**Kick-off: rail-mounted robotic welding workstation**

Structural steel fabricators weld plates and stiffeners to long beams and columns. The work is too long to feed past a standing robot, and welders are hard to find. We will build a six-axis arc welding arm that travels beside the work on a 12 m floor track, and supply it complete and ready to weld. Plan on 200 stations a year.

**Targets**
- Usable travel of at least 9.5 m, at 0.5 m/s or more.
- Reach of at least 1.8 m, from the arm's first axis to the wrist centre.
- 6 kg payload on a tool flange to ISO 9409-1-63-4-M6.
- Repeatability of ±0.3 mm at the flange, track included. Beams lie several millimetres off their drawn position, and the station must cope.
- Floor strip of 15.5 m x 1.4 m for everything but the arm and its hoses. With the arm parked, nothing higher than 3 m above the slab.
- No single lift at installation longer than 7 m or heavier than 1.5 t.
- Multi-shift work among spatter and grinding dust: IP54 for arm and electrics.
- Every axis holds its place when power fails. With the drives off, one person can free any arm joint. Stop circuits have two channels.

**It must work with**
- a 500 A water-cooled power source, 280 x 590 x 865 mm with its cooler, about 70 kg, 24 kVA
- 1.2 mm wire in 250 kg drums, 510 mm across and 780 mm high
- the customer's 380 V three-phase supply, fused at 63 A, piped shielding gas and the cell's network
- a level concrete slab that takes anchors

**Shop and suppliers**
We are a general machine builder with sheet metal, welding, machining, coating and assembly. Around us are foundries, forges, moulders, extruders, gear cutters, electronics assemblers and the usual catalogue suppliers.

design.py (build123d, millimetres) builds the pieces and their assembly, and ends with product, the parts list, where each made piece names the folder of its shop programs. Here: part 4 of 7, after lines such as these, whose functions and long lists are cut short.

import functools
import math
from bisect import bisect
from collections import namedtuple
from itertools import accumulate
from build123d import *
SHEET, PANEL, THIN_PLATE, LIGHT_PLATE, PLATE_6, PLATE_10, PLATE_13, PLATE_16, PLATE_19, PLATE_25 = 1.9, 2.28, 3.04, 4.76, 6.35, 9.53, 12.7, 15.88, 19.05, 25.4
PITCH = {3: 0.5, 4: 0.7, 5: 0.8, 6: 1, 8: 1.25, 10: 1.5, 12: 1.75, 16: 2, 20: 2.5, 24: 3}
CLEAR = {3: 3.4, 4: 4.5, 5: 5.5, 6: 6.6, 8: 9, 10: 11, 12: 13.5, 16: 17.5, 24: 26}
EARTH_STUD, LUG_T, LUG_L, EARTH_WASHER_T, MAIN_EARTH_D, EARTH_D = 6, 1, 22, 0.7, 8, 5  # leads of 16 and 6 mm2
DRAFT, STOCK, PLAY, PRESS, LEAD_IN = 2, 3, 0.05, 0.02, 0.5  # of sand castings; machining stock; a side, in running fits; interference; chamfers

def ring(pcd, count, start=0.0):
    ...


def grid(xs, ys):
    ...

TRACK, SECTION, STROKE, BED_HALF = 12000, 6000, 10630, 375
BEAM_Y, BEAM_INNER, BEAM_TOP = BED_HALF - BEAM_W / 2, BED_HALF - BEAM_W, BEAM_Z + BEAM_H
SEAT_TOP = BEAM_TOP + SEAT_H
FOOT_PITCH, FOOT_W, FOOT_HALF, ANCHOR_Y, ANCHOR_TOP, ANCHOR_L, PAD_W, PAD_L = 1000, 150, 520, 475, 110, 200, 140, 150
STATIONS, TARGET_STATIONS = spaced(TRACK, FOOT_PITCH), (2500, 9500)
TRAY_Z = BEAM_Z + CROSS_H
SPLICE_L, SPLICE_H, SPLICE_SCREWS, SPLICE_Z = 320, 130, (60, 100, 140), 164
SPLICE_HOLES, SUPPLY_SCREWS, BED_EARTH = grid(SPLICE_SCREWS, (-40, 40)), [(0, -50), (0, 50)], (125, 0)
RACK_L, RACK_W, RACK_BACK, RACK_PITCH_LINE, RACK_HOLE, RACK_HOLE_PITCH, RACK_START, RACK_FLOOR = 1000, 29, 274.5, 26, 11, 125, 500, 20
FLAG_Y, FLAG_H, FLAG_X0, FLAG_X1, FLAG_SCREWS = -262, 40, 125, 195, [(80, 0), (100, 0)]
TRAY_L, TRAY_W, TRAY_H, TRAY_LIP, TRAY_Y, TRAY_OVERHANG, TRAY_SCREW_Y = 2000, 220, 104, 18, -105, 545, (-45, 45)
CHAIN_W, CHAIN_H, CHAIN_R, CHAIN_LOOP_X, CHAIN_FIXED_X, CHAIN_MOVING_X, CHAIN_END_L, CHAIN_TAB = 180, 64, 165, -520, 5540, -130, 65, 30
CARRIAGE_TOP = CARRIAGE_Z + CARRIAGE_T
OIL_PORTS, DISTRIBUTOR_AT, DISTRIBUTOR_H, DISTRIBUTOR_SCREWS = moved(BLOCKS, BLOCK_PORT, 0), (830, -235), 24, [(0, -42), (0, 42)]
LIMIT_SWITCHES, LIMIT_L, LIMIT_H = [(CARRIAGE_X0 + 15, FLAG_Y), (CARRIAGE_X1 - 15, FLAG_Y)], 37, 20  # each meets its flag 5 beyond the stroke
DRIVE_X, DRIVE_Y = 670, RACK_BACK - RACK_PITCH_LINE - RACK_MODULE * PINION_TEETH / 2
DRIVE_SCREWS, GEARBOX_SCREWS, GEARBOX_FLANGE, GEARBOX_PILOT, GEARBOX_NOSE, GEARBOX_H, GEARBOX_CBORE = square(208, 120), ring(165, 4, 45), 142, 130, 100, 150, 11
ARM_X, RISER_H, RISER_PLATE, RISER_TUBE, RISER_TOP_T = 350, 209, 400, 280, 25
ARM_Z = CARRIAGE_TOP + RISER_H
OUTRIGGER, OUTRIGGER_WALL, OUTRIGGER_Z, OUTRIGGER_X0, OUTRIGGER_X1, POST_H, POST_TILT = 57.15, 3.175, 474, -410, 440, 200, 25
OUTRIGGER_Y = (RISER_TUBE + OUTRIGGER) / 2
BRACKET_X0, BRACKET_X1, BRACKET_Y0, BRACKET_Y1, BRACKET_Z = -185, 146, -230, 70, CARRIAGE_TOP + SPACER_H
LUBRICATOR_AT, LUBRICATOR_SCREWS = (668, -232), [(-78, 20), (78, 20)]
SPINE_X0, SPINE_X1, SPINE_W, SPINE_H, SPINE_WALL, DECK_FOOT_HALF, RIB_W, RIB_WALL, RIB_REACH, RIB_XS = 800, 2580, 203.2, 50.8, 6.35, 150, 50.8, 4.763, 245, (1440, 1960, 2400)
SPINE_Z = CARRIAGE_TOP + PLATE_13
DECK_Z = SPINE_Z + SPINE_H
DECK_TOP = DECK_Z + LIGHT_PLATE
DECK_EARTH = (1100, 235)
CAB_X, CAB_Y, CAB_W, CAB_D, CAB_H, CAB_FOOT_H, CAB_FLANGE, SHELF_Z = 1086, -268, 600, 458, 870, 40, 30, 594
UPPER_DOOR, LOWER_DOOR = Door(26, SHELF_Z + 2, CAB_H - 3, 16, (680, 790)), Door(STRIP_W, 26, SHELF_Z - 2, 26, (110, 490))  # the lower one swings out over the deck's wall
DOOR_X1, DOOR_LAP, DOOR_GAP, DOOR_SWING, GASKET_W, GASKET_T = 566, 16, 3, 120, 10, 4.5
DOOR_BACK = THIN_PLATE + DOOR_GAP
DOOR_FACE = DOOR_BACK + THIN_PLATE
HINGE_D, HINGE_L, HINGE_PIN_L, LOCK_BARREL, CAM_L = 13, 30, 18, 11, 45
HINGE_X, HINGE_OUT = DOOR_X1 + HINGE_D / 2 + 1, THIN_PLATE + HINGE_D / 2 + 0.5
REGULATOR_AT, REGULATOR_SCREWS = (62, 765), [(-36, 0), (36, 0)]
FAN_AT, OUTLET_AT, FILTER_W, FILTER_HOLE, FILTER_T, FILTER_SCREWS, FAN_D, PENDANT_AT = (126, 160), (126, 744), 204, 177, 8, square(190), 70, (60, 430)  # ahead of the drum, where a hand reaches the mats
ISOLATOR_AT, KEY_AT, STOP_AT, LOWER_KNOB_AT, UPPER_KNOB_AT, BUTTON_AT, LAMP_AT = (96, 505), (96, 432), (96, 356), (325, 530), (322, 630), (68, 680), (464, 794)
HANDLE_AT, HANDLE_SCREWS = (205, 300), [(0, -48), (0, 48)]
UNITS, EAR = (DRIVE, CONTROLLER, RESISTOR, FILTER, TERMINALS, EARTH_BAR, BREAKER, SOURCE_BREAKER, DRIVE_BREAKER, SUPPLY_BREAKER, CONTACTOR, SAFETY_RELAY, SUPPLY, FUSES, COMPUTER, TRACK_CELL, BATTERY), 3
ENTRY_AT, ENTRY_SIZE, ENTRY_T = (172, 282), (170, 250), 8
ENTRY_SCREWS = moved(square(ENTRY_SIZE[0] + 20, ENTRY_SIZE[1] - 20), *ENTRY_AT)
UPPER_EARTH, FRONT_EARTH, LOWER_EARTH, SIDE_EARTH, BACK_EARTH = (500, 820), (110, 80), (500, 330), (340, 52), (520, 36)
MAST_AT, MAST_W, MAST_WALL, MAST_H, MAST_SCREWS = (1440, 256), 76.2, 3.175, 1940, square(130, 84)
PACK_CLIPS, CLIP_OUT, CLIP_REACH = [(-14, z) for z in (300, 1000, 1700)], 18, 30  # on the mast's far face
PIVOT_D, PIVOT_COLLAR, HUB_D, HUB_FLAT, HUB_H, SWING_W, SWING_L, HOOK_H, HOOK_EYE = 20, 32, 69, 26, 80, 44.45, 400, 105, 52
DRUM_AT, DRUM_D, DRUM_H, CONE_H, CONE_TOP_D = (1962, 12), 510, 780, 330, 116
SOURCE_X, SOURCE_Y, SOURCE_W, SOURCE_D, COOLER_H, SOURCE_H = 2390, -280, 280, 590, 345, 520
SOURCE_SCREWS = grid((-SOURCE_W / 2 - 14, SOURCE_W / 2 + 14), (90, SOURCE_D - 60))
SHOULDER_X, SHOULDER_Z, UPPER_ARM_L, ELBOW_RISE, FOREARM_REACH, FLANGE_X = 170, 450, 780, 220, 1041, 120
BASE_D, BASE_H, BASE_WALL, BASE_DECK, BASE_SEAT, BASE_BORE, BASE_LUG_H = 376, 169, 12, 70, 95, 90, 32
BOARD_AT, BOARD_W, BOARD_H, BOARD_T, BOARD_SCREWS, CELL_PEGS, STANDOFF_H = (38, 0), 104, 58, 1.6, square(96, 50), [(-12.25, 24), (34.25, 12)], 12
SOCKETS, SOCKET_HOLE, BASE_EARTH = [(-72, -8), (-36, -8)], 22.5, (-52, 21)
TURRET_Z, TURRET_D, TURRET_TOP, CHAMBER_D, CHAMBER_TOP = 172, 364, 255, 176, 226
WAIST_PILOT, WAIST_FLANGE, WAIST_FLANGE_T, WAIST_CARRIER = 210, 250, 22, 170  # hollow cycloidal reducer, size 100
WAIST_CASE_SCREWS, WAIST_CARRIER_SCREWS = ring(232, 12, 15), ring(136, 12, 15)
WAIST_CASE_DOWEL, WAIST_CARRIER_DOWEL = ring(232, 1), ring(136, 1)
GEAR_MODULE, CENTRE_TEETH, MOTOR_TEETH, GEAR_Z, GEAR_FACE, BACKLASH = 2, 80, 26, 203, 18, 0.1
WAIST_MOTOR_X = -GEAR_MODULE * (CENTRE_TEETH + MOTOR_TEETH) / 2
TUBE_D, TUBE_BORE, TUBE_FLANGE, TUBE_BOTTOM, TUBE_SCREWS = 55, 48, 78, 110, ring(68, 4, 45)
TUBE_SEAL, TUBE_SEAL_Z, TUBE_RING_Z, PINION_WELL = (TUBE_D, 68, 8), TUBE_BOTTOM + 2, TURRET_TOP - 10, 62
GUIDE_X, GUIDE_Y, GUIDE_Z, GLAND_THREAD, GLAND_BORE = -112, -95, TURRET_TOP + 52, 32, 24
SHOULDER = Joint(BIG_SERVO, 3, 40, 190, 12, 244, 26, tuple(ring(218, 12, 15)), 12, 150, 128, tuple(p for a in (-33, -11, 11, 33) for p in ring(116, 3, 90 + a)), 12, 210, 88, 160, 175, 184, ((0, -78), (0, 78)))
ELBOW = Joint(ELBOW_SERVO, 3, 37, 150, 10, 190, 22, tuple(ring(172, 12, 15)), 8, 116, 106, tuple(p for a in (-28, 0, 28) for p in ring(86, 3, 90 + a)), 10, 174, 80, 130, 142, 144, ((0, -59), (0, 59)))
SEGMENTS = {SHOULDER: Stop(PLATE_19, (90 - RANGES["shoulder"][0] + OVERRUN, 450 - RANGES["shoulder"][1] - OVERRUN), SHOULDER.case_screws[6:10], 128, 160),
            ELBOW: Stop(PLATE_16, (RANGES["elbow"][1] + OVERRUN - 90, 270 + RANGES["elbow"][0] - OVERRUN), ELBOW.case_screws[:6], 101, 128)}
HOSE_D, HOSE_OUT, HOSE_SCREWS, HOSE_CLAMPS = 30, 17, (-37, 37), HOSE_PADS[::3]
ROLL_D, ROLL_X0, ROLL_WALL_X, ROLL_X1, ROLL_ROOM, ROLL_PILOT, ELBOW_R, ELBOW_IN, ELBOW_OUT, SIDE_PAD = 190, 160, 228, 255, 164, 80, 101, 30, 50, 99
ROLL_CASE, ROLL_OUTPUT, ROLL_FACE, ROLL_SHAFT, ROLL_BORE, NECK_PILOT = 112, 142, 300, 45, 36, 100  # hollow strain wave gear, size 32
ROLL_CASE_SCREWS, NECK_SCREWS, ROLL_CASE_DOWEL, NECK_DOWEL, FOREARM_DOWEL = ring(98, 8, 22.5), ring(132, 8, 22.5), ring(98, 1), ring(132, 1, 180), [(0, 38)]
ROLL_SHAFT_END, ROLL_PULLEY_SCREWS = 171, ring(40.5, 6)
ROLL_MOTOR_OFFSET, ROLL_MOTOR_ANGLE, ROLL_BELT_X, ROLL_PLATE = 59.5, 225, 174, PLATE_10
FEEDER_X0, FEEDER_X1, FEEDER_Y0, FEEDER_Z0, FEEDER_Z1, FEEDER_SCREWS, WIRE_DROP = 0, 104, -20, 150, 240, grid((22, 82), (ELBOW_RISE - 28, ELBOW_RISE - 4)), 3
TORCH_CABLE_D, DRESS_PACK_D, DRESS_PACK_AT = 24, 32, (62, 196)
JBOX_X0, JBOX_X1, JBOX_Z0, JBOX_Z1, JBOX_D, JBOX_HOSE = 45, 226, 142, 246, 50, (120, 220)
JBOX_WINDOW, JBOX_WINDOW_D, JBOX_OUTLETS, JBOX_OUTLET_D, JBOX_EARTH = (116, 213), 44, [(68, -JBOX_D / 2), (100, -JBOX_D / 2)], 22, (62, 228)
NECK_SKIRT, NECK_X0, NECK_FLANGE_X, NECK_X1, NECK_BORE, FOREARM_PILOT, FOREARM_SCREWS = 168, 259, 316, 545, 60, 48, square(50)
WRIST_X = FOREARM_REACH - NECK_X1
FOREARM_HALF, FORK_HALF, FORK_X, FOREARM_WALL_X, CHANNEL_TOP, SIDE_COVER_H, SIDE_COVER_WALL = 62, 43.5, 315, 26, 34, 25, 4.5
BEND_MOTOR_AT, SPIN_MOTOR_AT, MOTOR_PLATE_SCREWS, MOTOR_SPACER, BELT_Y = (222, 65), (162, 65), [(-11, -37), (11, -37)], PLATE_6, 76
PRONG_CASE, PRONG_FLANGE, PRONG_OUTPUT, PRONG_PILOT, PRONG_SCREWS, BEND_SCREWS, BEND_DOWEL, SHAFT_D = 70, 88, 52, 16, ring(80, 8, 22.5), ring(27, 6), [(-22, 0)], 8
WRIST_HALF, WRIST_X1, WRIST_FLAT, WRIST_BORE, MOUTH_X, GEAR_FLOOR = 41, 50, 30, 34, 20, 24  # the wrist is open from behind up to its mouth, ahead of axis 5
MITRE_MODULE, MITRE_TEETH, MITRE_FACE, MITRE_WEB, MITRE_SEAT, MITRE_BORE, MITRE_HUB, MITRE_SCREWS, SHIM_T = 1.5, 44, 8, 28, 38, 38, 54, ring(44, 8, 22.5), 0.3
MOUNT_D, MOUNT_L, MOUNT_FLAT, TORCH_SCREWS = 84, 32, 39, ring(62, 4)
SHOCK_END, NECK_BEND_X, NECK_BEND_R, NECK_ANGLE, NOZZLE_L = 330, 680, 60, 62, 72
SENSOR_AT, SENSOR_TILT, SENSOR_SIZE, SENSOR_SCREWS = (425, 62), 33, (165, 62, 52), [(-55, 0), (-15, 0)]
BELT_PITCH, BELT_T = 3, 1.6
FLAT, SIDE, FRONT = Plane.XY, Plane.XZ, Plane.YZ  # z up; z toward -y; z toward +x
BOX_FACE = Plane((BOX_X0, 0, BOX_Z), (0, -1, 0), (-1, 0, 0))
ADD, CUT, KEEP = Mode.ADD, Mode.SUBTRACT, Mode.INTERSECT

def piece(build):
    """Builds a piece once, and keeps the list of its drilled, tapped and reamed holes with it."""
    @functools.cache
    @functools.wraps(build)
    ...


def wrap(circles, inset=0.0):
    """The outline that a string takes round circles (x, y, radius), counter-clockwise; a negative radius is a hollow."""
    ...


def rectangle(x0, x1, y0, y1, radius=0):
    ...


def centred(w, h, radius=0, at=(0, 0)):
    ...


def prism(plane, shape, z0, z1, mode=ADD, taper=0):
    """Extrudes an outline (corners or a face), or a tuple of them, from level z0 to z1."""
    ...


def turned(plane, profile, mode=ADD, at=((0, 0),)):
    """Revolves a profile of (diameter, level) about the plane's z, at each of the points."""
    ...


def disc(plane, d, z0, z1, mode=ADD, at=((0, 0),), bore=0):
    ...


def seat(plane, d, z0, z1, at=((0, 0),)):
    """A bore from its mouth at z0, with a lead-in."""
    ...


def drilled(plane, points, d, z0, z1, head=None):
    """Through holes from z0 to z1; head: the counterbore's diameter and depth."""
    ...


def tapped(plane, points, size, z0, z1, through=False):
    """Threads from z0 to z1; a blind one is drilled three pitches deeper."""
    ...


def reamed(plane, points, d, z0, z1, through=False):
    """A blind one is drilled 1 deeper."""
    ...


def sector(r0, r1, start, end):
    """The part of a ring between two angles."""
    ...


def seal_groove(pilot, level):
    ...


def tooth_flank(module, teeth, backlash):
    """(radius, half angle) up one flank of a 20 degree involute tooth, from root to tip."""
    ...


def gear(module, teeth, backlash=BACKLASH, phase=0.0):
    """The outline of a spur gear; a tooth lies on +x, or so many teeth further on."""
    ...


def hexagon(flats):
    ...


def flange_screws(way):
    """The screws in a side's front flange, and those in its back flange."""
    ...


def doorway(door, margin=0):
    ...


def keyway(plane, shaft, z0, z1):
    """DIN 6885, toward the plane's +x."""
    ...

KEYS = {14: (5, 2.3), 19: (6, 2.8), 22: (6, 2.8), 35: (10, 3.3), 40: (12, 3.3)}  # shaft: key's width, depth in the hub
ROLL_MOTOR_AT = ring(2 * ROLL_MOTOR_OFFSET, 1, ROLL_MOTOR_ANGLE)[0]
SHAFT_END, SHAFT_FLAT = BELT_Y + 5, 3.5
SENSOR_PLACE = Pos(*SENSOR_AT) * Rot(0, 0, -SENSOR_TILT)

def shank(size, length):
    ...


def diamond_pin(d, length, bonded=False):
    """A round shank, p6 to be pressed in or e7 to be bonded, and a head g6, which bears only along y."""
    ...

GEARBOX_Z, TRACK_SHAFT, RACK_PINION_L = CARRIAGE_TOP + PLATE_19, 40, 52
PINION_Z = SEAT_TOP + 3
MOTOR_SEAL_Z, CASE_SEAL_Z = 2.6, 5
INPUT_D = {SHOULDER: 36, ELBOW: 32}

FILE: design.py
@piece
def cycloid_input(joint):
    """Input gear, keyed on the motor's shaft; z from the motor's flange."""
    servo = joint.servo
    with BuildPart() as part:
        disc(FLAT, INPUT_D[joint], 10, servo.shaft_l + 20)
        disc(FLAT, servo.shaft, 10, servo.shaft_l, CUT)
        keyway(FLAT, servo.shaft, 10, servo.shaft_l)
        tapped(SIDE, [(0, 22)], 5, INPUT_D[joint] / 2, servo.shaft / 2 - 1, through=True)
    return part.part


WAIST_TOP, CENTRE_SHAFT, CENTRE_BORE = TURRET_Z + 12, 74, TUBE_D + 3


@piece
def waist_carrier():
    with BuildPart() as part:
        turned(FLAT, [(CENTRE_BORE, BASE_SEAT - 8), (BASE_BORE - PLAY, BASE_SEAT - 8), (BASE_BORE - PLAY, BASE_SEAT), (WAIST_CARRIER, BASE_SEAT), (WAIST_CARRIER, BASE_SEAT + 24), (WAIST_CARRIER + 16, BASE_SEAT + 24), (WAIST_CARRIER + 16, TURRET_Z - 8),
                      (CENTRE_SHAFT + 1, TURRET_Z - 8), (CENTRE_SHAFT + 1, TURRET_Z - 31), (CENTRE_BORE, TURRET_Z - 31)])
        seat(FLAT, TUBE_SEAL[1], BASE_SEAT - 8, TUBE_SEAL_Z + TUBE_SEAL[2])
        tapped(FLAT, WAIST_CARRIER_SCREWS, 10, BASE_SEAT, BASE_SEAT + 24)
        reamed(FLAT, WAIST_CARRIER_DOWEL, 8, BASE_SEAT, BASE_SEAT + 11)
    return part.part


@piece
def waist_case():
    inner, under = WAIST_CARRIER + 2 * PLAY, TURRET_Z - WAIST_FLANGE_T
    with BuildPart() as part:
        turned(FLAT, [(inner, BASE_SEAT + 8), (WAIST_PILOT - 2, BASE_SEAT + 8), (WAIST_PILOT - 2, under), (WAIST_FLANGE, under), (WAIST_FLANGE, TURRET_Z), (WAIST_PILOT - PLAY, TURRET_Z), (WAIST_PILOT - PLAY, WAIST_TOP), (CENTRE_SHAFT + 2 * PLAY, WAIST_TOP),
                      (CENTRE_SHAFT + 2 * PLAY, TURRET_Z + 4 + PLAY), (CENTRE_SHAFT + 12, TURRET_Z + 4 + PLAY), (CENTRE_SHAFT + 12, TURRET_Z - 2 - PLAY), (CENTRE_SHAFT + 2 * PLAY, TURRET_Z - 2 - PLAY), (CENTRE_SHAFT + 2 * PLAY, TURRET_Z - 8 + PLAY),
                      (inner + 16, TURRET_Z - 8 + PLAY), (inner + 16, BASE_SEAT + 24 - PLAY), (inner, BASE_SEAT + 24 - PLAY)])
        seal_groove(WAIST_PILOT, TURRET_Z + CASE_SEAL_Z)
        drilled(FLAT, WAIST_CASE_SCREWS, CLEAR[10], under, TURRET_Z)
        reamed(FLAT, WAIST_CASE_DOWEL, 8, TURRET_Z, TURRET_Z - 11)
    return part.part


@piece
def centre_gear():
    with BuildPart() as part:
        prism(FLAT, gear(GEAR_MODULE, CENTRE_TEETH, phase=0.5), GEAR_Z + 1, GEAR_Z + GEAR_FACE - 1)
        disc(FLAT, CENTRE_SHAFT, TURRET_Z - 30, GEAR_Z + 2)
        disc(FLAT, CENTRE_SHAFT + 11, TURRET_Z - 2, TURRET_Z + 4)
        disc(FLAT, CENTRE_BORE, TURRET_Z - 30, GEAR_Z + GEAR_FACE, CUT)
    return part.part


@piece
def roll_case():
    """z runs along axis 4, from the elbow's origin."""
    bore = ROLL_SHAFT + 2 * PLAY
    with BuildPart() as part:
        turned(FLAT, [(bore, ROLL_X1 - 8), (ROLL_PILOT - PLAY, ROLL_X1 - 8), (ROLL_PILOT - PLAY, ROLL_X1), (ROLL_CASE, ROLL_X1), (ROLL_CASE, ROLL_X1 + 24), (ROLL_CASE + 6, ROLL_X1 + 24), (ROLL_CASE + 6, ROLL_FACE - 9), (bore, ROLL_FACE - 9),
                      (bore, ROLL_FACE - 14 + PLAY), (80, ROLL_FACE - 14 + PLAY), (80, ROLL_X1 + 16 - PLAY), (bore, ROLL_X1 + 16 - PLAY)])
        tapped(FLAT, ROLL_CASE_SCREWS, 6, ROLL_X1, ROLL_X1 + 15)
        reamed(FLAT, ROLL_CASE_DOWEL, 5, ROLL_X1, ROLL_X1 + 7)
    return part.part


@piece
def roll_output():
    inner = ROLL_CASE + 2 * PLAY
    with BuildPart() as part:
        turned(FLAT, [(inner, ROLL_X1 + 16), (ROLL_OUTPUT, ROLL_X1 + 16), (ROLL_OUTPUT, ROLL_FACE), (NECK_PILOT - PLAY, ROLL_FACE), (NECK_PILOT - PLAY, ROLL_FACE + 4), (ROLL_SHAFT + 1, ROLL_FACE + 4), (ROLL_SHAFT + 1, ROLL_FACE - 9 + PLAY),
                      (inner + 6, ROLL_FACE - 9 + PLAY), (inner + 6, ROLL_X1 + 24 - PLAY), (inner, ROLL_X1 + 24 - PLAY)])
        drilled(FLAT, NECK_SCREWS, CLEAR[6], ROLL_X1 + 16, ROLL_FACE)
        reamed(FLAT, NECK_DOWEL, 5, ROLL_FACE, ROLL_FACE - 7)
    return part.part


@piece
def roll_input():
    with BuildPart() as part:
        disc(FLAT, ROLL_SHAFT, ROLL_SHAFT_END, ROLL_FACE + 2)
        disc(FLAT, 79, ROLL_X1 + 16, ROLL_FACE - 14)
        disc(FLAT, ROLL_BORE, ROLL_SHAFT_END, ROLL_FACE + 2, CUT)
        tapped(FLAT, ROLL_PULLEY_SCREWS, 3, ROLL_SHAFT_END, ROLL_SHAFT_END + 7)
    return part.part


@piece
def prong_case():
    """z runs outward along axis 5."""
    bore, inner = SHAFT_D + 2 * PLAY, PRONG_OUTPUT + 2 * PLAY
    with BuildPart() as part:
        turned(FLAT, [(inner, 44), (PRONG_CASE - PLAY, 44), (PRONG_CASE - PLAY, FOREARM_HALF), (PRONG_FLANGE, FOREARM_HALF), (PRONG_FLANGE, FOREARM_HALF + 5), (30, FOREARM_HALF + 5), (30, 70), (bore, 70),
                      (bore, 64 + PLAY), (46, 64 + PLAY), (46, 58), (inner + 6, 58), (inner + 6, 49 - PLAY), (inner, 49 - PLAY)])
        drilled(FLAT, PRONG_SCREWS, CLEAR[4], FOREARM_HALF + 5, FOREARM_HALF)
    return part.part


@piece
def prong_output():
    """With an inner and an outer circle of threads."""
    with BuildPart() as part:
        turned(FLAT, [(0, WRIST_HALF - 2), (PRONG_PILOT - PLAY, WRIST_HALF - 2), (PRONG_PILOT - PLAY, WRIST_HALF), (PRONG_OUTPUT, WRIST_HALF), (PRONG_OUTPUT, 49), (PRONG_OUTPUT + 6, 49), (PRONG_OUTPUT + 6, 58 - PLAY), (0, 58 - PLAY)])
        tapped(FLAT, BEND_SCREWS, 5, WRIST_HALF, WRIST_HALF + 11)
        tapped(FLAT, MITRE_SCREWS, 3, WRIST_HALF, WRIST_HALF + 9)
        reamed(FLAT, BEND_DOWEL, 4, WRIST_HALF, WRIST_HALF + 6)
    return part.part


@piece
def prong_input():
    with BuildPart() as part:
        turned(FLAT, [(0, 58.1), (45, 58.1), (45, 64), (SHAFT_D, 64), (SHAFT_D, SHAFT_END), (0, SHAFT_END)])
        prism(FRONT, rectangle(-5, 5, BELT_Y - 4, SHAFT_END), SHAFT_FLAT, SHAFT_D, CUT)
    return part.part


@piece
def mitre_gear(phase):
    """Straight teeth that point to the origin, round +z; a tooth lies on +x, or so many teeth further on."""
    slant, virtual, back = math.sqrt(0.5), MITRE_TEETH * math.sqrt(2), MITRE_SEAT - SHIM_T
    heel = MITRE_MODULE * virtual / 2

    def spot(r, angle):
        up = r * math.cos(angle) - heel
        return Vector((heel + up) * slant, r * math.sin(angle), (heel - up) * slant)

    flank, root = tooth_flank(MITRE_MODULE, virtual, BACKLASH), spot(heel - 1.25 * MITRE_MODULE, 0)
    flank = [(flank[0][0] - 0.6, flank[0][1])] + flank
    corners = [spot(r, -a) for r, a in flank] + [spot(r, a) for r, a in flank[::-1]]
    tooth = Solid.make_loft([Wire.make_polygon([p * size for p in corners]) for size in (1, 1 - MITRE_FACE / heel)], ruled=True)
    with BuildPart() as part:
        turned(FLAT, [(MITRE_BORE, MITRE_WEB), (2 * root.X * MITRE_WEB / root.Z, MITRE_WEB), (2.04 * root.X, 1.02 * root.Z), (2 * root.X - 2, back - 1), (MITRE_HUB, back - 1), (MITRE_HUB, back), (MITRE_BORE, back)])
        add([Rot(0, 0, (k + phase) * 360 / MITRE_TEETH) * tooth for k in range(MITRE_TEETH)])
        drilled(FLAT, MITRE_SCREWS, CLEAR[3], MITRE_WEB, back)
    return part.part


def pulley_d(pulley):
    return pulley.teeth * BELT_PITCH / math.pi


def pulley_screw(pulley):
    """Size and length of its set screw, and the radius of what it bears on."""
    return (3, 5, SHAFT_FLAT) if pulley.bore == SHAFT_D else (4, 6, pulley.bore / 2)


@piece
def timing_pulley(pulley):
    """Flanged, about z = 0; the set screw lies on +x, or on -y, a quarter turn from a key."""
    d, half = pulley_d(pulley), pulley.width / 2
    with BuildPart() as part:
        turned(FLAT, [(pulley.bore, -half - 1), (d + 4, -half - 1), (d + 4, -half), (d, -half), (d, half), (d + 4, half), (d + 4, half + 1), (pulley.bore, half + 1)])
        if pulley.bore in KEYS:
            keyway(FLAT, pulley.bore, -half - 1, half + 1)
        if pulley.bore == ROLL_SHAFT:  # a web that is screwed to the end of the hollow shaft
            disc(FLAT, d, -half - 1, ROLL_SHAFT_END - ROLL_BELT_X, bore=ROLL_BORE)
            drilled(FLAT, ROLL_PULLEY_SCREWS, CLEAR[3], -half - 1, ROLL_SHAFT_END - ROLL_BELT_X)
        else:
            tapped(SIDE if pulley.bore in KEYS else FRONT, [(0, 0)], pulley_screw(pulley)[0], d / 2, pulley.bore / 2 - 1, through=True)
    return part.part


@piece
def timing_belt(pulleys, first, second):
    """Round the pulleys at these two places, about z = 0."""
    circles = [(*at, pulley_d(pulley) / 2) for at, pulley in zip((first, second), pulleys)]
    half = pulleys[0].width / 2 - 0.5
    with BuildPart() as part:
        prism(FLAT, wrap(circles, -BELT_T), -half, half)
        prism(FLAT, wrap(circles), -half, half, CUT)
    return part.part


# ================================================================ bought units: welding equipment and cabinet
@piece
def shock_sensor():
    """z runs along axis 6, from the wrist's centre."""
    back = FLANGE_X + MOUNT_L
    with BuildPart() as part:
        turned(FLAT, [(WRIST_BORE, back), (76, back), (76, back + 34), (72, back + 36), (72, back + 44), (76, back + 46), (76, back + 96), (58, back + 102), (58, back + 112), (70, back + 116), (70, SHOCK_END - 14, 6), (46, SHOCK_END), (0, SHOCK_END), (0, back + 40), (WRIST_BORE, back + 40)])
        drilled(FLAT, TORCH_SCREWS, CLEAR[5], SHOCK_END, back, head=(10, SHOCK_END - back - 10))
    return part.part


NOZZLE_PLANE = Plane((NECK_BEND_X + NECK_BEND_R * math.sin(math.radians(NECK_ANGLE)), 0, NECK_BEND_R * (math.cos(math.radians(NECK_ANGLE)) - 1)), (0, 1, 0), (math.cos(math.radians(NECK_ANGLE)), 0, -math.sin(math.radians(NECK_ANGLE))))


@piece
def torch_neck():
    """x runs along axis 6, from the wrist's centre."""
    with BuildPart() as part:
        turned(FRONT, [(0, SHOCK_END), (44, SHOCK_END), (44, SHOCK_END + 34), (32, SHOCK_END + 40), (32, SHOCK_END + 70), (25, SHOCK_END + 76), (25, NECK_BEND_X - 70), (21, NECK_BEND_X - 66), (21, NECK_BEND_X), (0, NECK_BEND_X)])
        with BuildSketch(FRONT.offset(NECK_BEND_X)) as tube:
            Circle(21 / 2)
        revolve(tube.sketch, Axis((NECK_BEND_X, 0, -NECK_BEND_R), (0, 1, 0)), NECK_ANGLE)
    return part.part


@piece
def nozzle_holder():
    with BuildPart() as part:
        turned(FLAT, [(0, 0), (24, 0), (29, 4), (29, 22), (0, 22)])
    return part.part


@piece
def gas_nozzle():
    """With the contact tip, and the wire's stick-out."""
    with BuildPart() as part:
        turned(FLAT, [(0, 22), (27, 22), (27, NOZZLE_L - 22), (19, NOZZLE_L), (16, NOZZLE_L), (20, NOZZLE_L - 24), (8, NOZZLE_L - 24), (6, NOZZLE_L), (1.2, NOZZLE_L), (1.2, NOZZLE_L + 15), (0, NOZZLE_L + 15)])
    return part.part


@piece
def seam_sensor():
    """Lies on z = 0; looks along +x, and down through the window in its nose."""
    length, height, width = SENSOR_SIZE
    with BuildPart() as part:
        prism(FLAT, [(-length / 2, -height / 2, 6), (length / 2 - 40, -height / 2, 6), (length / 2, -height / 2 + 22, 4), (length / 2, height / 2, 10), (-length / 2, height / 2, 6)], 0, width)
        chamfer(part.faces().sort_by(Axis.Z)[-1].edges(), 3)
        prism(FLAT, centred(length - 70, height - 24, 4, (-10, 0)), width, width - 1.5, CUT)
        disc(FRONT, 16, -length / 2, -length / 2 - 22, at=[(-14, width / 2), (14, width / 2)])
        tapped(FLAT, SENSOR_SCREWS, 5, 0, 10)
    return part.part


@piece
def wire_feeder():
    """Four driven rolls and the gas valve under a lid, in line with axis 4, so that the wire runs straight into the torch cable; from the elbow's origin"""
    slope, wire = 52, [(0, ELBOW_RISE - WIRE_DROP)]
    with BuildPart() as part:
        prism(FRONT, [(FEEDER_Y0 + slope, FEEDER_Z0, 6), (SIDE_PAD, FEEDER_Z0, 6), (SIDE_PAD, FEEDER_Z1, 6), (FEEDER_Y0, FEEDER_Z1, 6), (FEEDER_Y0, FEEDER_Z0 + slope, 6)], FEEDER_X0, FEEDER_X1)
        disc(FRONT, 18, FEEDER_X0, FEEDER_X0 - 14, at=wire)  # the conduit's inlet
        disc(FRONT, TORCH_CABLE_D + 6, FEEDER_X1, FEEDER_X1 + 8, at=wire)  # the torch cable's socket
        disc(FRONT, DRESS_PACK_D + 8, FEEDER_X0, FEEDER_X0 - 14, at=[DRESS_PACK_AT])  # the dress pack's socket
        tapped(SIDE, FEEDER_SCREWS, 5, -SIDE_PAD, 13 - SIDE_PAD)
    return part.part


@piece
def lubricator_tank():
    with BuildPart() as part:
        prism(FLAT, centred(180, 36, 6, (0, LUBRICATOR_SCREWS[0][1])), 0, 6)
        prism(FLAT, centred(132, 126, 16), 0, 132)
        prism(FLAT, centred(138, 132, 18), 116, 132)
        prism(SIDE, centred(46, 70, 4, (8, 58)), 63, 67)  # level window
        disc(SIDE, 26, 63, 76, at=[(48, 100)])  # gauge
        drilled(FLAT, LUBRICATOR_SCREWS, CLEAR[8], 6, 0)
    return part.part


@piece
def lubricator_pump():
    with BuildPart() as part:
        prism(FLAT, centred(134, 128, 18), 132, 150)
        turned(FLAT, [(0, 150), (104, 150), (104, 166), (114, 168), (114, 268, 12), (0, 272)], at=[(4, 6)])
        disc(FLAT, 22, 150, 166, at=[(-48, -46), (50, -46)])
    return part.part


@piece
def oil_distributor():
    """Meters the oil for the six blocks and the felt pinion"""
    with BuildPart() as part:
        prism(FLAT, centred(24, 98, 2), 0, DISTRIBUTOR_H)
        drilled(FLAT, DISTRIBUTOR_SCREWS, CLEAR[6], DISTRIBUTOR_H, 0)
    return part.part


@piece
def oil_fitting():
    with BuildPart() as part:
        turned(FLAT, shank(6, 8) + [(11, 0), (11, 12), (0, 12)])
        prism(FLAT, hexagon(4), 12, 9, CUT)
    return part.part


@piece
def limit_switch():
    """Its collar lies on z = 0, and it looks down"""
    with BuildPart() as part:
        disc(FLAT, 12, -LIMIT_L, LIMIT_H)
        prism(FLAT, hexagon(17), 0, 4)
    return part.part


@piece
def wire_drum():
    """With 250 kg of wire wound round its core."""
    with BuildPart() as part:
        turned(FLAT, [(0, 0), (DRUM_D, 0), (DRUM_D, 16), (DRUM_D - 4, 18), (DRUM_D - 4, DRUM_H - 18), (DRUM_D, DRUM_H - 16), (DRUM_D, DRUM_H), (DRUM_D - 14, DRUM_H), (DRUM_D - 14, DRUM_H - 140), (320, DRUM_H - 140), (320, 8), (0, 8)])
    return part.part


@piece
def drum_cone():
    with BuildPart() as part:
        turned(FLAT, [(DRUM_D, -14), (DRUM_D + 6, -14), (DRUM_D + 6, 8), (CONE_TOP_D, CONE_H), (30, CONE_H), (30, CONE_H - 3), (CONE_TOP_D - 5, CONE_H - 3), (DRUM_D - 14, 12), (DRUM_D - 14, 0), (DRUM_D, 0)])
    return part.part


@piece
def drum_ring():
    """One half; its lever draws it to the other, over the cone's rim and under the drum's chime."""
    with BuildPart() as part:
        turned(FLAT, [(DRUM_D - 4, -18), (DRUM_D - 4, -20), (DRUM_D + 9, -20), (DRUM_D + 9, 11), (DRUM_D + 6 - 3 * (DRUM_D + 6 - CONE_TOP_D) / (CONE_H - 8), 11), (DRUM_D + 6, 8), (DRUM_D + 6, -16), (DRUM_D, -16)])
        split(bisect_by=SIDE, keep=Keep.BOTTOM)
        prism(FLAT, sector(DRUM_D / 2 + 4, DRUM_D / 2 + 13, 2, 26), -14, 6)
    return part.part


@piece
def cone_outlet():
    with BuildPart() as part:
        turned(FLAT, [(8, CONE_H - 12), (44, CONE_H - 12), (44, CONE_H - 3), (30, CONE_H - 3), (30, CONE_H), (CONE_TOP_D - 6, CONE_H), (CONE_TOP_D - 8, CONE_H + 4), (26, CONE_H + 4), (26, CONE_H + 30), (20, CONE_H + 32), (20, CONE_H + 46), (8, CONE_H + 46)])
    return part.part


SOURCE_TOP, LID_T, POST_D, SOURCE_PLUGS, PACK_PLUG = COOLER_H + SOURCE_H, 46, 44, 28, (SOURCE_D - 22, 30)


def source_front(inset=0):
    """The front's line from the side, (y, z): it bows out at the panel's foot."""
    return [(inset + 14, COOLER_H + 22), (inset - 6, COOLER_H + 70), (inset - 14, SOURCE_TOP - 215), (inset + 26, SOURCE_TOP - 34), (inset + 58, SOURCE_TOP)]


@piece
def source_case():
    """Cooler below and inverter above; from the middle of the front's foot."""
    half = SOURCE_W / 2
    with BuildPart() as part:
        prism(FLAT, rectangle(-half, half, POST_D, SOURCE_D, 6), 0, COOLER_H - LID_T)
        prism(FLAT, tuple(centred(SOURCE_W + 52, 30, 4, (0, y)) for _, y in SOURCE_SCREWS[:2]), 0, 5)
        prism(FLAT, rectangle(20 - half, half - 20, POST_D + 20, SOURCE_D - 20), COOLER_H - LID_T, COOLER_H + 22)
        prism(FRONT, source_front(POST_D)[:4] + [(POST_D + 26, SOURCE_TOP - LID_T), (SOURCE_D, SOURCE_TOP - LID_T), (SOURCE_D, COOLER_H + 22)][1:], -half, half)
        louvres = tuple(centred(62, 7, 0, (y, COOLER_H + 62 + 16 * k)) for y in (105, 190) for k in range(15))
        for way in (1, -1):
            prism(FRONT, louvres, way * half, way * (half - 3), CUT)
        prism(FLAT, rectangle(-half - SOURCE_PLUGS, -half, POST_D + 66, POST_D + 96, 3), 5, 150)  # plugs for mains, stop, control, sensor, gas and work lead
        disc(FRONT, DRESS_PACK_D + 8, -half, -half - SOURCE_PLUGS, at=[PACK_PLUG])
        drilled(FLAT, SOURCE_SCREWS, CLEAR[8], 5, 0)
    return part.part


@piece
def source_frame():
    """Lid and front posts of the inverter."""
    half = SOURCE_W / 2
    with BuildPart() as part:
        prism(SIDE, [(-half, SOURCE_TOP - LID_T - 20), (half, SOURCE_TOP - LID_T - 20), (half, SOURCE_TOP - 22), (half - 26, SOURCE_TOP), (26 - half, SOURCE_TOP), (-half, SOURCE_TOP - 22)], -POST_D - 14, -SOURCE_D)
        for way in (1, -1):
            prism(FRONT, source_front()[:4] + [(POST_D + 16, SOURCE_TOP - 22), (POST_D + 30, SOURCE_TOP - 22)] + source_front(POST_D)[3::-1], way * half, way * (half - 26))
        add(source_case(), mode=CUT)
        for x, y in ((-70, 105), (70, SOURCE_D - 50)):
            with Locations((x, y, SOURCE_TOP + 20)):
                Torus(17, 5, rotation=(90, 0, 0))
    return part.part


@piece
def source_panel():
    half = SOURCE_W / 2 - 26
    with BuildPart() as part:
        prism(FRONT, source_front(-4) + [(POST_D + 14, SOURCE_TOP), (POST_D + 30, SOURCE_TOP - 40)] + source_front(POST_D + 2)[2::-1], -half, half)
        slope = Plane((0, -18, SOURCE_TOP - 215), (1, 0, 0), (0, -181, 40))
        prism(slope, rectangle(14 - half, half - 14, 22, 172, 8), 2, -5, CUT)  # display
        prism(SIDE, tuple(centred(2 * half - 30, 5, 0, (0, COOLER_H + 112 + 14 * k)) for k in range(12)), 20, 6, CUT)  # air inlet
        disc(SIDE, 34, -10, 18, at=[(x, COOLER_H + 70) for x in (-70, 0, 70)])  # welding sockets
        add([source_case(), source_frame()], mode=CUT)
    return part.part


@piece
def cooler_frame():
    half = SOURCE_W / 2
    with BuildPart() as part:
        prism(FLAT, rectangle(-half, half, 0, SOURCE_D, 8), COOLER_H - LID_T, COOLER_H)
        for way in (1, -1):
            prism(FLAT, rectangle(way * half, way * (half - 24), 0, POST_D), 0, COOLER_H - LID_T)
        add(source_case(), mode=CUT)
    return part.part


@piece
def cooler_panel():
    half = SOURCE_W / 2 - 24
    with BuildPart() as part:
        prism(FLAT, rectangle(-half, half, 4, POST_D), 0, COOLER_H - LID_T)
        prism(SIDE, tuple(centred(9, 210, 0, (x, 150)) for x in range(-96, 1, 16)), -4, -10, CUT)  # radiator grille
        prism(SIDE, centred(26, 170, 6, (42, 150)), -4, 2)  # level glass
        disc(SIDE, 22, -4, 20, at=[(88, z) for z in (90, 150, 220)])  # couplings
        disc(SIDE, 52, -4, 22, at=[(48, 268)])  # filler cap
    return part.part


@piece
def panel_unit(w, h, d):
    """A device on the cabinet's back panel, which lies on z = 0"""
    with BuildPart() as part:
        prism(FLAT, centred(min(w, 40), h + 30, 3), 0, EAR)
        prism(FLAT, centred(w, h, 3), 0, d - 12)
        prism(FLAT, tuple(centred(w * 0.6, h * 0.16, 1, (0, way * h * 0.33)) for way in (-1, 1)), d - 12, d)  # terminals
        if h > 150:
            prism(FLAT, tuple(centred(2.5, h, 0, (x, 0)) for x in range(8 - w // 2, w // 2 - 4, 8)), EAR + 4, 0.3 * d, CUT)  # heat sink
        drilled(FLAT, [(0, way * (h / 2 + 8)) for way in (-1, 1)], CLEAR[4], EAR, 0)
    return part.part


SWITCH_BARREL = 26


@piece
def panel_device(head, height, knob):
    """A device for a hole of 22.5, whose head lies on z = 0."""
    with BuildPart() as part:
        disc(FLAT, 22, -SWITCH_BARREL, 0)
        disc(FLAT, 19, -SWITCH_BARREL - 22, -SWITCH_BARREL)
        if knob == "mushroom":
            turned(FLAT, [(0, 0), (head, 0), (head, 2), (28, 2), (28, height - 14), (42, height - 12), (42, height - 3, 2), (0, height)])
        elif knob == "bar":
            prism(FLAT, centred(head, head, head / 6), 0, 8)
            disc(FLAT, head * 0.75, 8, 14)
            prism(FLAT, centred(head / 5, head * 0.8, 2), 14, height)
        else:
            turned(FLAT, [(0, 0), (head, 0), (head, height - 4), (head - 8, height - 3), (head - 10, height), (0, height)])
    return part.part


ISOLATOR_BODY = (54, 64, 62)


@piece
def isolator_body():
    """Clamps the handle's barrel from behind the strip"""
    w, h, d = ISOLATOR_BODY
    with BuildPart() as part:
        prism(FLAT, centred(w, h, 4), 0, d)
        turned(FLAT, [(0, 0), (22, 0), (22, SWITCH_BARREL), (19.2, SWITCH_BARREL), (19.2, SWITCH_BARREL + 22), (0, SWITCH_BARREL + 22)], CUT)
    return part.part


@piece
def cable_entry():
    """Lies on the cabinet's floor, z = 0; each cable pierces a membrane of its own"""
    to_floor = (SCREED * CABINET * Pos(0, 0, PLATE_6)).inverse()
    with BuildPart() as part:
        prism(FLAT, centred(ENTRY_SIZE[0] + 36, ENTRY_SIZE[1] + 8, 6, ENTRY_AT), 0, ENTRY_T)
        prism(FLAT, centred(*ENTRY_SIZE, 20, ENTRY_AT), ENTRY_T, 2, CUT)
        drilled(FLAT, ENTRY_SCREWS, CLEAR[5], ENTRY_T, 0)
        for line in CABLES:
            for (_, a, way), (_, b, _) in zip(line["through"], line["through"][1:]):
                a, b = (to_floor * Pos(a)).position, (to_floor * Pos(b)).position
                if a.Z * b.Z < 0 and all(abs(p - c) < size for p, c, size in zip(a, ENTRY_AT, ENTRY_SIZE)):
                    run = Edge.make_line(a, b) if (b - a).get_angle(Vector(way)) < 1 else Edge.make_tangent_arc(a, way, b)
                    u = min(range(101), key=lambda k: abs((run @ (k / 100)).Z - 1)) / 100
                    disc(Plane(run @ u, z_dir=run % u), line["d"] + 1, -40, 40, CUT)
    return part.part


@piece
def ring_nut(thread=22):
    with BuildPart() as part:
        prism(FLAT, ring(thread + 8, 8), 0, 6)
        disc(FLAT, thread, 0, 6, CUT)
    return part.part


SOCKET_BARREL, SOCKET_H, GLAND_BARREL, GLAND_H = 12, 26, 11, 24


@piece
def harness_socket():
    """With its plug screwed on."""
    with BuildPart() as part:
        turned(FLAT, [(0, -SOCKET_BARREL), (22, -SOCKET_BARREL), (22, 0), (30, 0), (30, 3), (24, 3), (24, 8), (30, 8), (30, 20), (20, SOCKET_H), (0, SOCKET_H)])
    return part.part


@piece
def hose_gland():
    """Grips the harness hose, and has the same bore."""
    with BuildPart() as part:
        turned(FLAT, [(GLAND_BORE, -GLAND_BARREL), (GLAND_THREAD, -GLAND_BARREL), (GLAND_THREAD, 0), (42, 0), (42, 5), (38, 5), (38, GLAND_H, 2), (HOSE_D, GLAND_H), (HOSE_D, 5), (GLAND_BORE, 5)])
    return part.part


@piece
def hose_clamp():
    """Its feet lie on z = 0, and the hose runs along y."""
    with BuildPart() as part:
        prism(FLAT, centred(90, 22, 4), 0, 6)
        prism(SIDE, [(-22, 0), (22, 0), (22, HOSE_OUT + 21, 21), (-22, HOSE_OUT + 21, 21)], -11, 11)
        disc(SIDE, HOSE_D + 0.4, -11, 11, CUT, [(0, HOSE_OUT)])
        drilled(FLAT, grid(HOSE_SCREWS, (0,)), CLEAR[5], 6, 0)
    return part.part


@piece
def door_handle():
    with BuildPart() as part:
        prism(FLAT, centred(30, 122, 5), 0, 12)
        prism(FLAT, centred(16, 70, 3), 12, 5, CUT)
        tapped(FLAT, HANDLE_SCREWS, 5, 0, 7)
    return part.part


@piece
def gas_regulator():
    """On z = 0, with its gauge and its elbow."""
    with BuildPart() as part:
        prism(FLAT, centred(86, 26, 4), 0, 4)
        turned(FLAT, [(0, 4), (28, 4), (28, 12), (56, 16), (56, 44), (34, 50), (34, 66), (26, 66), (26, 92), (0, 92)])
        disc(SIDE, 22, -16, 62, at=[(0, 80)])
        drilled(FLAT, REGULATOR_SCREWS, CLEAR[5], 4, 0)
    return part.part

@piece
def air_filter(with_fan):
    """Its louvred lid, which opens for the mat, lies on z = 0"""
    with BuildPart() as part:
        prism(FLAT, centred(FILTER_W, FILTER_W, 6), 0, FILTER_T)
        prism(FLAT, centred(FILTER_HOLE - 1, FILTER_HOLE - 1, 12), 0, -24)
        prism(FLAT, tuple(centred(FILTER_HOLE - 16, 8, 0, (0, y)) for y in range(-72, 73, 12)), FILTER_T, 1, CUT)
        if with_fan:
            turned(FLAT, [(0, -FAN_D), (60, -FAN_D), (60, -26), (140, -26), (140, -FAN_D), (152, -FAN_D), (170, -24), (0, -24)])
        drilled(FLAT, FILTER_SCREWS, CLEAR[4], FILTER_T, 0)
    return part.part


@piece
def door_gasket(door):
    """Drawn as thick as it is sold; the shut door squeezes it by a third"""
    with BuildPart() as part:
        prism(SIDE, doorway(door, GASKET_W + 2), DOOR_BACK, DOOR_BACK - GASKET_T)
        prism(SIDE, doorway(door, 2), DOOR_BACK, DOOR_BACK - GASKET_T, CUT)
    return part.part


@piece
def hinge_pin():
    """About z; its foot is welded to the cabinet's front, toward +y. Its peg ends the door's swing"""
    with BuildPart() as part:
        disc(FLAT, HINGE_D, -HINGE_L, 0)
        prism(FLAT, rectangle(-4, 4, 0, HINGE_OUT - THIN_PLATE), -HINGE_L, 0)
        turned(FLAT, [(0, 0), (6, 0), (6, HINGE_PIN_L - 1), (4, HINGE_PIN_L), (0, HINGE_PIN_L)])
        prism(FLAT, sector(3.5, HINGE_D / 2 - 0.5, 60, 120), 0, 3)
    return part.part


@piece
def hinge_socket():
    """Its leaf is welded to the door's face"""
    face = HINGE_OUT - DOOR_FACE
    with BuildPart() as part:
        disc(FLAT, HINGE_D, 0, HINGE_L)
        prism(FLAT, rectangle(-24, 0, face - 4, face), 4, HINGE_L)
        disc(FLAT, 6 + 2 * PLAY, 0, HINGE_PIN_L + 1, CUT)
        prism(FLAT, sector(2, HINGE_D, 60 - DOOR_SWING, 125), 0, 3.3, CUT)
    return part.part


@piece
def lock_housing():
    """Its head lies on the door, z = 0, and has a groove for a quarter turn."""
    with BuildPart() as part:
        turned(FLAT, [(10 + 2 * PLAY, -LOCK_BARREL), (22, -LOCK_BARREL), (22, 0), (32, 0), (32, 4), (10 + 2 * PLAY, 4)])
        prism(FLAT, sector(8, 14, -15, 105), 1, 4, CUT)
    return part.part


@piece
def lock_knob():
    with BuildPart() as part:
        turned(FLAT, [(0, -LOCK_BARREL), (10, -LOCK_BARREL), (10, 4), (32, 4), (32, 12), (0, 12)])
        prism(FLAT, centred(54, 11, 3), 12, 26)
        prism(FLAT, sector(8.5, 13.5, -15, 15), 1.5, 4)
        prism(FLAT, centred(7, 7), -LOCK_BARREL, -LOCK_BARREL - 3)
        tapped(FLAT, [(0, 0)], 4, -LOCK_BARREL - 3, -LOCK_BARREL + 7)
    return part.part


@piece
def lock_cam():
    """Points toward +x, and is cranked up to the back of the cabinet's front; the ramp on its leading edge draws the door in against the gasket"""
    hub = -LOCK_BARREL - PLAY
    with BuildPart() as part:
        prism(SIDE, [(-9, hub - 3), (20, hub - 3), (24, -DOOR_FACE - 3), (CAM_L, -DOOR_FACE - 3), (CAM_L, -DOOR_FACE), (22, -DOOR_FACE), (18, hub), (-9, hub)], -9, 9)
        prism(FRONT, [(-9, -DOOR_FACE - 2), (-9, -DOOR_FACE), (5, -DOOR_FACE)], 18, CAM_L, CUT)
        prism(FLAT, centred(7, 7), hub - 3, hub, CUT)
    return part.part


@piece
def pack_clip():
    """Its foot lies on z = 0, and its loop toward +x"""
    with BuildPart() as part:
        prism(FLAT, rectangle(-8, CLIP_REACH, -10, 10), 0, 2)
        disc(SIDE, 2 * CLIP_OUT + 4, -10, 10, at=[(CLIP_REACH, CLIP_OUT + 2)])
        disc(SIDE, DRESS_PACK_D + 0.4, -10, 10, CUT, [(CLIP_REACH, CLIP_OUT + 2)])
        drilled(FLAT, [(0, 0)], CLEAR[6], 2, 0)
    return part.part


# ================================================================ where the pieces go
S235, DC01, C45, ALLOY_STEEL, STAINLESS, IRON = "mild steel S235", "steel DC01", "steel C45", "alloy steel 42CrMo4", "stainless steel 304", "ductile iron"
ALUMINIUM, A356, ACETAL = "aluminium 6061-T6", "aluminium A356", "acetal (POM)"
ORANGE, RED_ORANGE, GREY, BLUE_GREY, DARK, LAVENDER = "#f06a1a paint", "#d9501c paint", "#b4b4b0 paint", "#a0a6b0 paint", "#3a4043 paint", "#a4a4bc paint"
BLACK, RED, STEEL, BLACKENED, ZINC = "#1c1c1e paint", "#e01014 paint", "steel", "blackened steel", "zinc steel"
SCREED = Pos(0, 0, ANCHOR_L - ANCHOR_TOP)  # the anchors stand on the slab, and the pads on the grout that is poured round them
PIECES, BODIES, PLACES = {}, {"frame": []}, {}

ARM = Pos(ARM_X, 0, ARM_Z) * Rot(0, 0, -90)
UPPER_ARM = ARM * Pos(SHOULDER_X, 0, SHOULDER_Z)
ELBOW_HOUSING = UPPER_ARM * Pos(0, 0, UPPER_ARM_L)
NECK = ELBOW_HOUSING * Pos(0, 0, ELBOW_RISE)
FOREARM = NECK * Pos(NECK_X1, 0, 0)
WRIST = FOREARM * Pos(WRIST_X, 0, 0)
LEFT = Plane((0, 0, 0), (1, 0, 0), (0, 1, 0))
AXIS_2, AXIS_3, AXIS_4, AXIS_5, AXIS_5_LEFT, AXIS_6 = UPPER_ARM * SIDE.location, ELBOW_HOUSING * SIDE.location, NECK * FRONT.location, WRIST * SIDE.location, WRIST * LEFT.location, WRIST * FRONT.location
WAIST_MOTOR = ARM * Pos(WAIST_MOTOR_X, 0, TURRET_TOP) * Rot(180, 0, 90)
WAIST_PINION = ARM * Pos(WAIST_MOTOR_X, 0, GEAR_Z)
SHOULDER_MOTOR, ELBOW_MOTOR = AXIS_2 * Pos(0, 0, SHOULDER.motor_face), AXIS_3 * Pos(0, 0, ELBOW.motor_face)
ROLL_MOTOR = AXIS_4 * Pos(*ROLL_MOTOR_AT, ROLL_X0 - ROLL_PLATE) * Rot(0, 0, 135)
BEND_PLATE = FOREARM * SIDE.location * Pos(*BEND_MOTOR_AT, FOREARM_HALF)
SPIN_PLATE = FOREARM * Pos(SPIN_MOTOR_AT[0], FOREARM_HALF, SPIN_MOTOR_AT[1]) * LEFT.location
BEND_MOTOR, SPIN_MOTOR = (plate * Pos(0, 0, -MOTOR_SPACER) for plate in (BEND_PLATE, SPIN_PLATE))
SHOULDER_STOP, ELBOW_STOP = (axis * Pos(0, 0, joint.face + joint.flange_t) for axis, joint in ((AXIS_2, SHOULDER), (AXIS_3, ELBOW)))
CONNECTORS = ARM * BOX_FACE.location
BOARD = CONNECTORS * Pos(*BOARD_AT, -STANDOFF_H) * Rot(180, 0, 0)
JUNCTION_BOX = ELBOW_HOUSING * Pos(0, -SIDE_PAD, 0)
TURRET_GLAND, ELBOW_GLAND = ARM * Pos(GUIDE_X, GUIDE_Y, GUIDE_Z) * Rot(0, -90, 0), AXIS_3 * Pos(*JBOX_HOSE, SIDE_PAD + JBOX_D + PANEL)
SENSOR_BRACKET = WRIST * Pos(0, MOUNT_FLAT + PLATE_10, 0) * SIDE.location
SENSOR = SENSOR_BRACKET * SENSOR_PLACE * Rot(180, 0, 0)
GEARBOX = Pos(DRIVE_X, DRIVE_Y, GEARBOX_Z)
RACK_PINION = Pos(DRIVE_X, DRIVE_Y, PINION_Z)
TRACK_MOTOR = GEARBOX * Pos(0, 0, GEARBOX_H) * Rot(180, 0, 0)
TRACK_MOTOR_BODY = TRACK_MOTOR * Rot(0, 0, 180)
CABINET = Pos(CAB_X, CAB_Y, DECK_TOP + CAB_FOOT_H)
CABINET_FRONT, CABINET_LEFT = CABINET * SIDE.location, CABINET * FRONT.location
MAST = Pos(*MAST_AT, DECK_TOP + PLATE_10)
PIVOT = MAST * Pos(0, 0, MAST_H + PLATE_10)
HUB = PIVOT * Pos(0, 0, PIVOT_COLLAR)
SWING_ARM = HUB * Pos(0, 0, HUB_H / 2 - 8)
HOOK = SWING_ARM * Pos(0, 36 - SWING_L, SWING_W / 2)
WIRE_EYE = HOOK * Pos(0, 0, HOOK_H - 36)
SPINE = Pos(0, 0, SPINE_Z + SPINE_H / 2)
RIBS = [SPINE * Pos(x, 0, 0) * Rot(0, 0, turn) for x in RIB_XS for turn in (0, 180)]
MAST_PADS = [Pos(MAST_AT[0] + x, MAST_AT[1], DECK_Z - PLATE_10) for x, _ in MAST_SCREWS[::2]]
POST = Pos(OUTRIGGER_X0 + OUTRIGGER / 2, OUTRIGGER_Y, OUTRIGGER_Z + OUTRIGGER / 2)
DRUM, SOURCE, LUBRICATOR = Pos(*DRUM_AT, DECK_TOP), Pos(SOURCE_X, SOURCE_Y, DECK_TOP), Pos(*LUBRICATOR_AT, CARRIAGE_TOP)
CHAIN_ENDS = Pos(CHAIN_FIXED_X, TRAY_Y, TRAY_Z + PANEL), Pos(CHAIN_MOVING_X, TRAY_Y, BRACKET_Z + LIGHT_PLATE)
HERE, HALF_TURN, FLIP = Location(), Rot(0, 0, 180), Rot(180, 0, 0)
SIDES = (HERE, Pos(TRACK, 0, 0) * HALF_TURN)  # what lies on the near side, or at the near end, and its twin
SPLICES = [side * Pos(SECTION, -BEAM_INNER, SPLICE_Z) * LEFT.location for side in SIDES]
HOODS = [side * Pos(x, -BED_HALF, 0) for side in SIDES for x in STATIONS if side is not HERE or x not in TARGET_STATIONS]
TARGET_HOOD = Pos(TARGET_STATIONS[1], -BED_HALF, 0)
ANCHORS = grid(STATIONS, (-ANCHOR_Y, ANCHOR_Y))
STOPS = [end * Pos(0, y, SEAT_TOP) for end in SIDES for y in (-BEAM_Y, BEAM_Y)]
FLAGS = [Pos(0, FLAG_Y, SEAT_TOP) * end for end in SIDES]
RACK_XS = range(RACK_START, TRACK - RACK_START, RACK_L)


def at(frame, points=((0, 0),), level=0.0, way=1):
    """Places on a frame's plane; way -1 turns them over."""
    return [frame * Pos(x, y, level) * (HERE if way > 0 else FLIP) for x, y in points]


def around(frame, points, level, way=1):
    """Places on a frame's plane, each with its x pointing away from the axis."""
    return [frame * Pos(x, y, level) * Rot(0, 0, math.degrees(math.atan2(y, x))) * (HERE if way > 0 else FLIP) for x, y in points]


def tube_ends(frame, start, end):
    return at(frame * FRONT.location, level=start, way=-1) + at(frame * FRONT.location, level=end)


def on_set_screw(frame, plane, level, length, radius):
    """A set screw along the plane's z, whose tip bears at this radius."""
    return [frame * plane.location * Pos(0, level, radius + length)]


def case_screws(frame, joint, in_stop):
    """The screws of a reducer's flange: those that also hold its stop, or the others."""
    stop = SEGMENTS[joint]
    return at(frame, [p for p in joint.case_screws if (p in stop.screws) == in_stop], in_stop * (stop.t - joint.case_screw - 0.5))


def pulley_set_screw(frame, pulley):
    _, length, radius = pulley_screw(pulley)
    return on_set_screw(frame, SIDE if pulley.bore in KEYS else FRONT, 0, length, radius)


def flange_nuts(way):
    front, back = flange_screws(way)
    return at(CABINET_FRONT, front, -PANEL, -1) + at(CABINET_FRONT, back, PANEL - CAB_D)


# The earth points: the place of each toothed washer, on a land that is masked from the coat, and the sheet's thickness. The first three, and the bed, take 16 mm2
BED_EARTH_AT = SPLICES[1] * Pos(*BED_EARTH, PLATE_13) * HALF_TURN
EARTH_POINTS = {
    "Deck": (Pos(*DECK_EARTH, DECK_TOP), LIGHT_PLATE),
    "Cabinet right side": (CABINET_LEFT * Pos(*SIDE_EARTH, CAB_W - PANEL) * FLIP, PANEL),
    "Cabinet back": (CABINET_FRONT * Pos(*BACK_EARTH, -CAB_D) * HALF_TURN, LIGHT_PLATE),
    "Cabinet front": (CABINET_FRONT * Pos(*FRONT_EARTH) * FLIP * Rot(0, 0, -90), THIN_PLATE),
    "Lower door": (CABINET_FRONT * Pos(*LOWER_EARTH, DOOR_BACK) * FLIP * Rot(0, 0, 90), THIN_PLATE),
    "Upper door": (CABINET_FRONT * Pos(*UPPER_EARTH, DOOR_BACK) * FLIP * Rot(0, 0, 90), THIN_PLATE),
    "Connector plate": (CONNECTORS * Pos(*BASE_EARTH) * FLIP * HALF_TURN, THIN_PLATE),
    "Junction box": (AXIS_3 * Pos(*JBOX_EARTH, SIDE_PAD + PANEL) * Rot(0, 0, -90), PANEL),
}
EARTH_BODIES, MAIN_EARTHS = ("carriage",) * 4 + ("lower door", "upper door", "carriage", "elbow"), 3
BED_LUG, *LUGS = (place * Pos(0, 0, EARTH_WASHER_T) for place in [BED_EARTH_AT] + [place for place, _ in EARTH_POINTS.values()])
DOORS, LOCKS = ("upper door", "lower door"), ("upper lock", "lower lock")
HINGES = [CABINET * Pos(HINGE_X, -HINGE_OUT, z) for door in (UPPER_DOOR, LOWER_DOOR) for z in door.hinges]
LOCK_PLACES = [CABINET_FRONT * Pos(*point, DOOR_FACE) * Rot(0, 0, turn) for point, turn in ((UPPER_KNOB_AT, -90), (LOWER_KNOB_AT, 90))]
FILTERS, PENDANT_SOCKET = at(CABINET_LEFT, [FAN_AT, OUTLET_AT], CAB_W), CABINET_LEFT * Pos(*PENDANT_AT, CAB_W)
MAST_CLIPS = at(MAST * FRONT.location, PACK_CLIPS, MAST_W / 2)


def copies(name, body, shape, places, facts):
    """body: that of all copies, or one for each."""
    places = places if isinstance(places, list) else [places]
    PIECES[name], PLACES[name] = facts, places
    for k in range(len(places)):
        BODIES.setdefault(body if isinstance(body, str) else body[k], []).append(f"{name}-{k + 1}")
    return [SCREED * place * shape for place in places]


def made(name, body, shape, places, material, finish):
    return copies(name, body, shape, places, {"folder": name.lower().replace(" ", "_"), "material": material, "finish": finish})


def bought(name, body, shape, places, what, finish, kg=None, material="steel", thread=None):
    """thread: one that isn't a tapped hole, as (male, d, pitch, from z, to z)."""
    threads = [{"male": False, "d": h.d, "pitch": PITCH[h.d], "from": h.at, "to": tuple(Vector(h.at) + Vector(h.way) * h.depth)} for h in shape.holes if h.kind == "tap"]
    threads += [{"male": thread[0], "d": thread[1], "pitch": thread[2], "from": (0, 0, thread[3]), "to": (0, 0, thread[4])}] if thread else []
    return copies(name, body, shape, places, {"bought": what, "finish": finish, "material": material, **({"grams": kg * 1000} if kg else {}), **({"threads": threads} if threads else {})})


def fixing(name, body, shape, places, finish=BLACKENED):
    return copies(name, body, shape, places, {"bought": shape.label, "finish": finish})


def clocking(name, body, d, length, places, bonded=False):
    """Where a pilot or a round dowel centres a piece, a diamond pin keeps it from turning."""
    pin, fit = diamond_pin(d, length, bonded), "e7" if bonded else "p6"
    return bought(name, body, pin, places, f"diamond locating pin {d} x {length}, hardened and ground, shank {fit}, head g6", STEEL, round(pin.volume * 7.85e-6, 4))


LOCKED, PATCHED = " with thread lock", " with nylon patch"


def locked(name, *rest):
    """A screw that travels goes in with medium-strength thread lock."""
    return fixing(name + LOCKED, *rest)


def patched(name, *rest):
    """Thread lock cracks polycarbonate: a screw through it is bought with a nylon patch, DIN 267-28, and goes in dry."""
    return fixing(name + PATCHED, *rest)


def servo_name(rating, brake):
    return f"AC servo motor {rating}, 24 V brake {brake} N m, 23-bit multi-turn absolute encoder"


TRACK_MOTOR_NAME, WAIST_MOTOR_NAME, SHOULDER_MOTOR_NAME = servo_name("2.9 kW 18.6 N m", 30), servo_name("3 kW 9.55 N m, 3000 to 5000 rpm, axis 1", 12), servo_name("3 kW 9.55 N m, 3000 to 5000 rpm, axis 2", 16)
ELBOW_MOTOR_NAME, ROLL_MOTOR_NAME, BEND_MOTOR_NAME, SPIN_MOTOR_NAME = servo_name("1.5 kW 4.8 N m", 8), servo_name("400 W 1.27 N m", 1.5), servo_name("150 W 0.48 N m", 0.5), servo_name("100 W 0.32 N m", 0.32)
GUIDE, RACK_SET, GEARBOX_NAME = "profile rail guide size 35", "rack and pinion set, module 3 helical, hardened and ground, quality 6, with felt lubricating pinion", "planetary gearbox size 142, 10:1, 450 N m"
WAIST_REDUCER, SHOULDER_REDUCER, ELBOW_REDUCER = "hollow cycloidal reducer size 100, 36.75:1, with angular-contact main bearings and lip seal", "cycloidal reducer size 110, 141:1, with angular-contact main bearings and lip seal", "cycloidal reducer size 40, 121:1, with angular-contact main bearings and lip seal"
ROLL_REDUCER, BEND_REDUCER, SPIN_REDUCER = "hollow strain wave reducer size 32, 50:1, with crossed roller bearing", "flat strain wave reducer size 20, 80:1, 24 N m, with crossed roller bearing", "flat strain wave reducer size 20, 50:1, 17 N m, with crossed roller bearing"
CHAIN, LUBE, WIRE = "cable chain 45 x 156, R 165, with end brackets and strain relief", "automatic lubricator 2 l, 24 V 20 W", "drum of 250 kg welding wire 1.2"
CONE, LUG, MAIN_LUG, EARTH_WASHER = "pay-off cone for a wire drum, with its outlet", "ring terminal M6, 6 mm2", "ring terminal M6, 16 mm2", "toothed washer DIN 6798 M6"
LOCK = "quarter-turn lock IP65 with keyed wing knob and detent"
WELDER, TORCH = "pulsed MIG power source 500 A, 380 V 24 kVA, with two-channel stop input and water cooler", "water-cooled robot torch 500 A with shock sensor, insulating flange and endlessly turning cable connector"
MITRE, SPINDLE_BEARING_NAME = "mitre gear module 1.5, 44 teeth, case-hardened and lapped, bore 38", "ball bearing 6810-2RS, 50 x 65 x 7"
STOP_PAD = ("polyurethane buffer 15 x 8 with M6 stud", "black rubber", 0.005, "rubber", (True, 6, PITCH[6], 0, -9))
GREASE_PLUG = ("screw plug M8 with bonded sealing ring", ZINC, 0.006, "steel", (True, 8, PITCH[8], 0, -10))
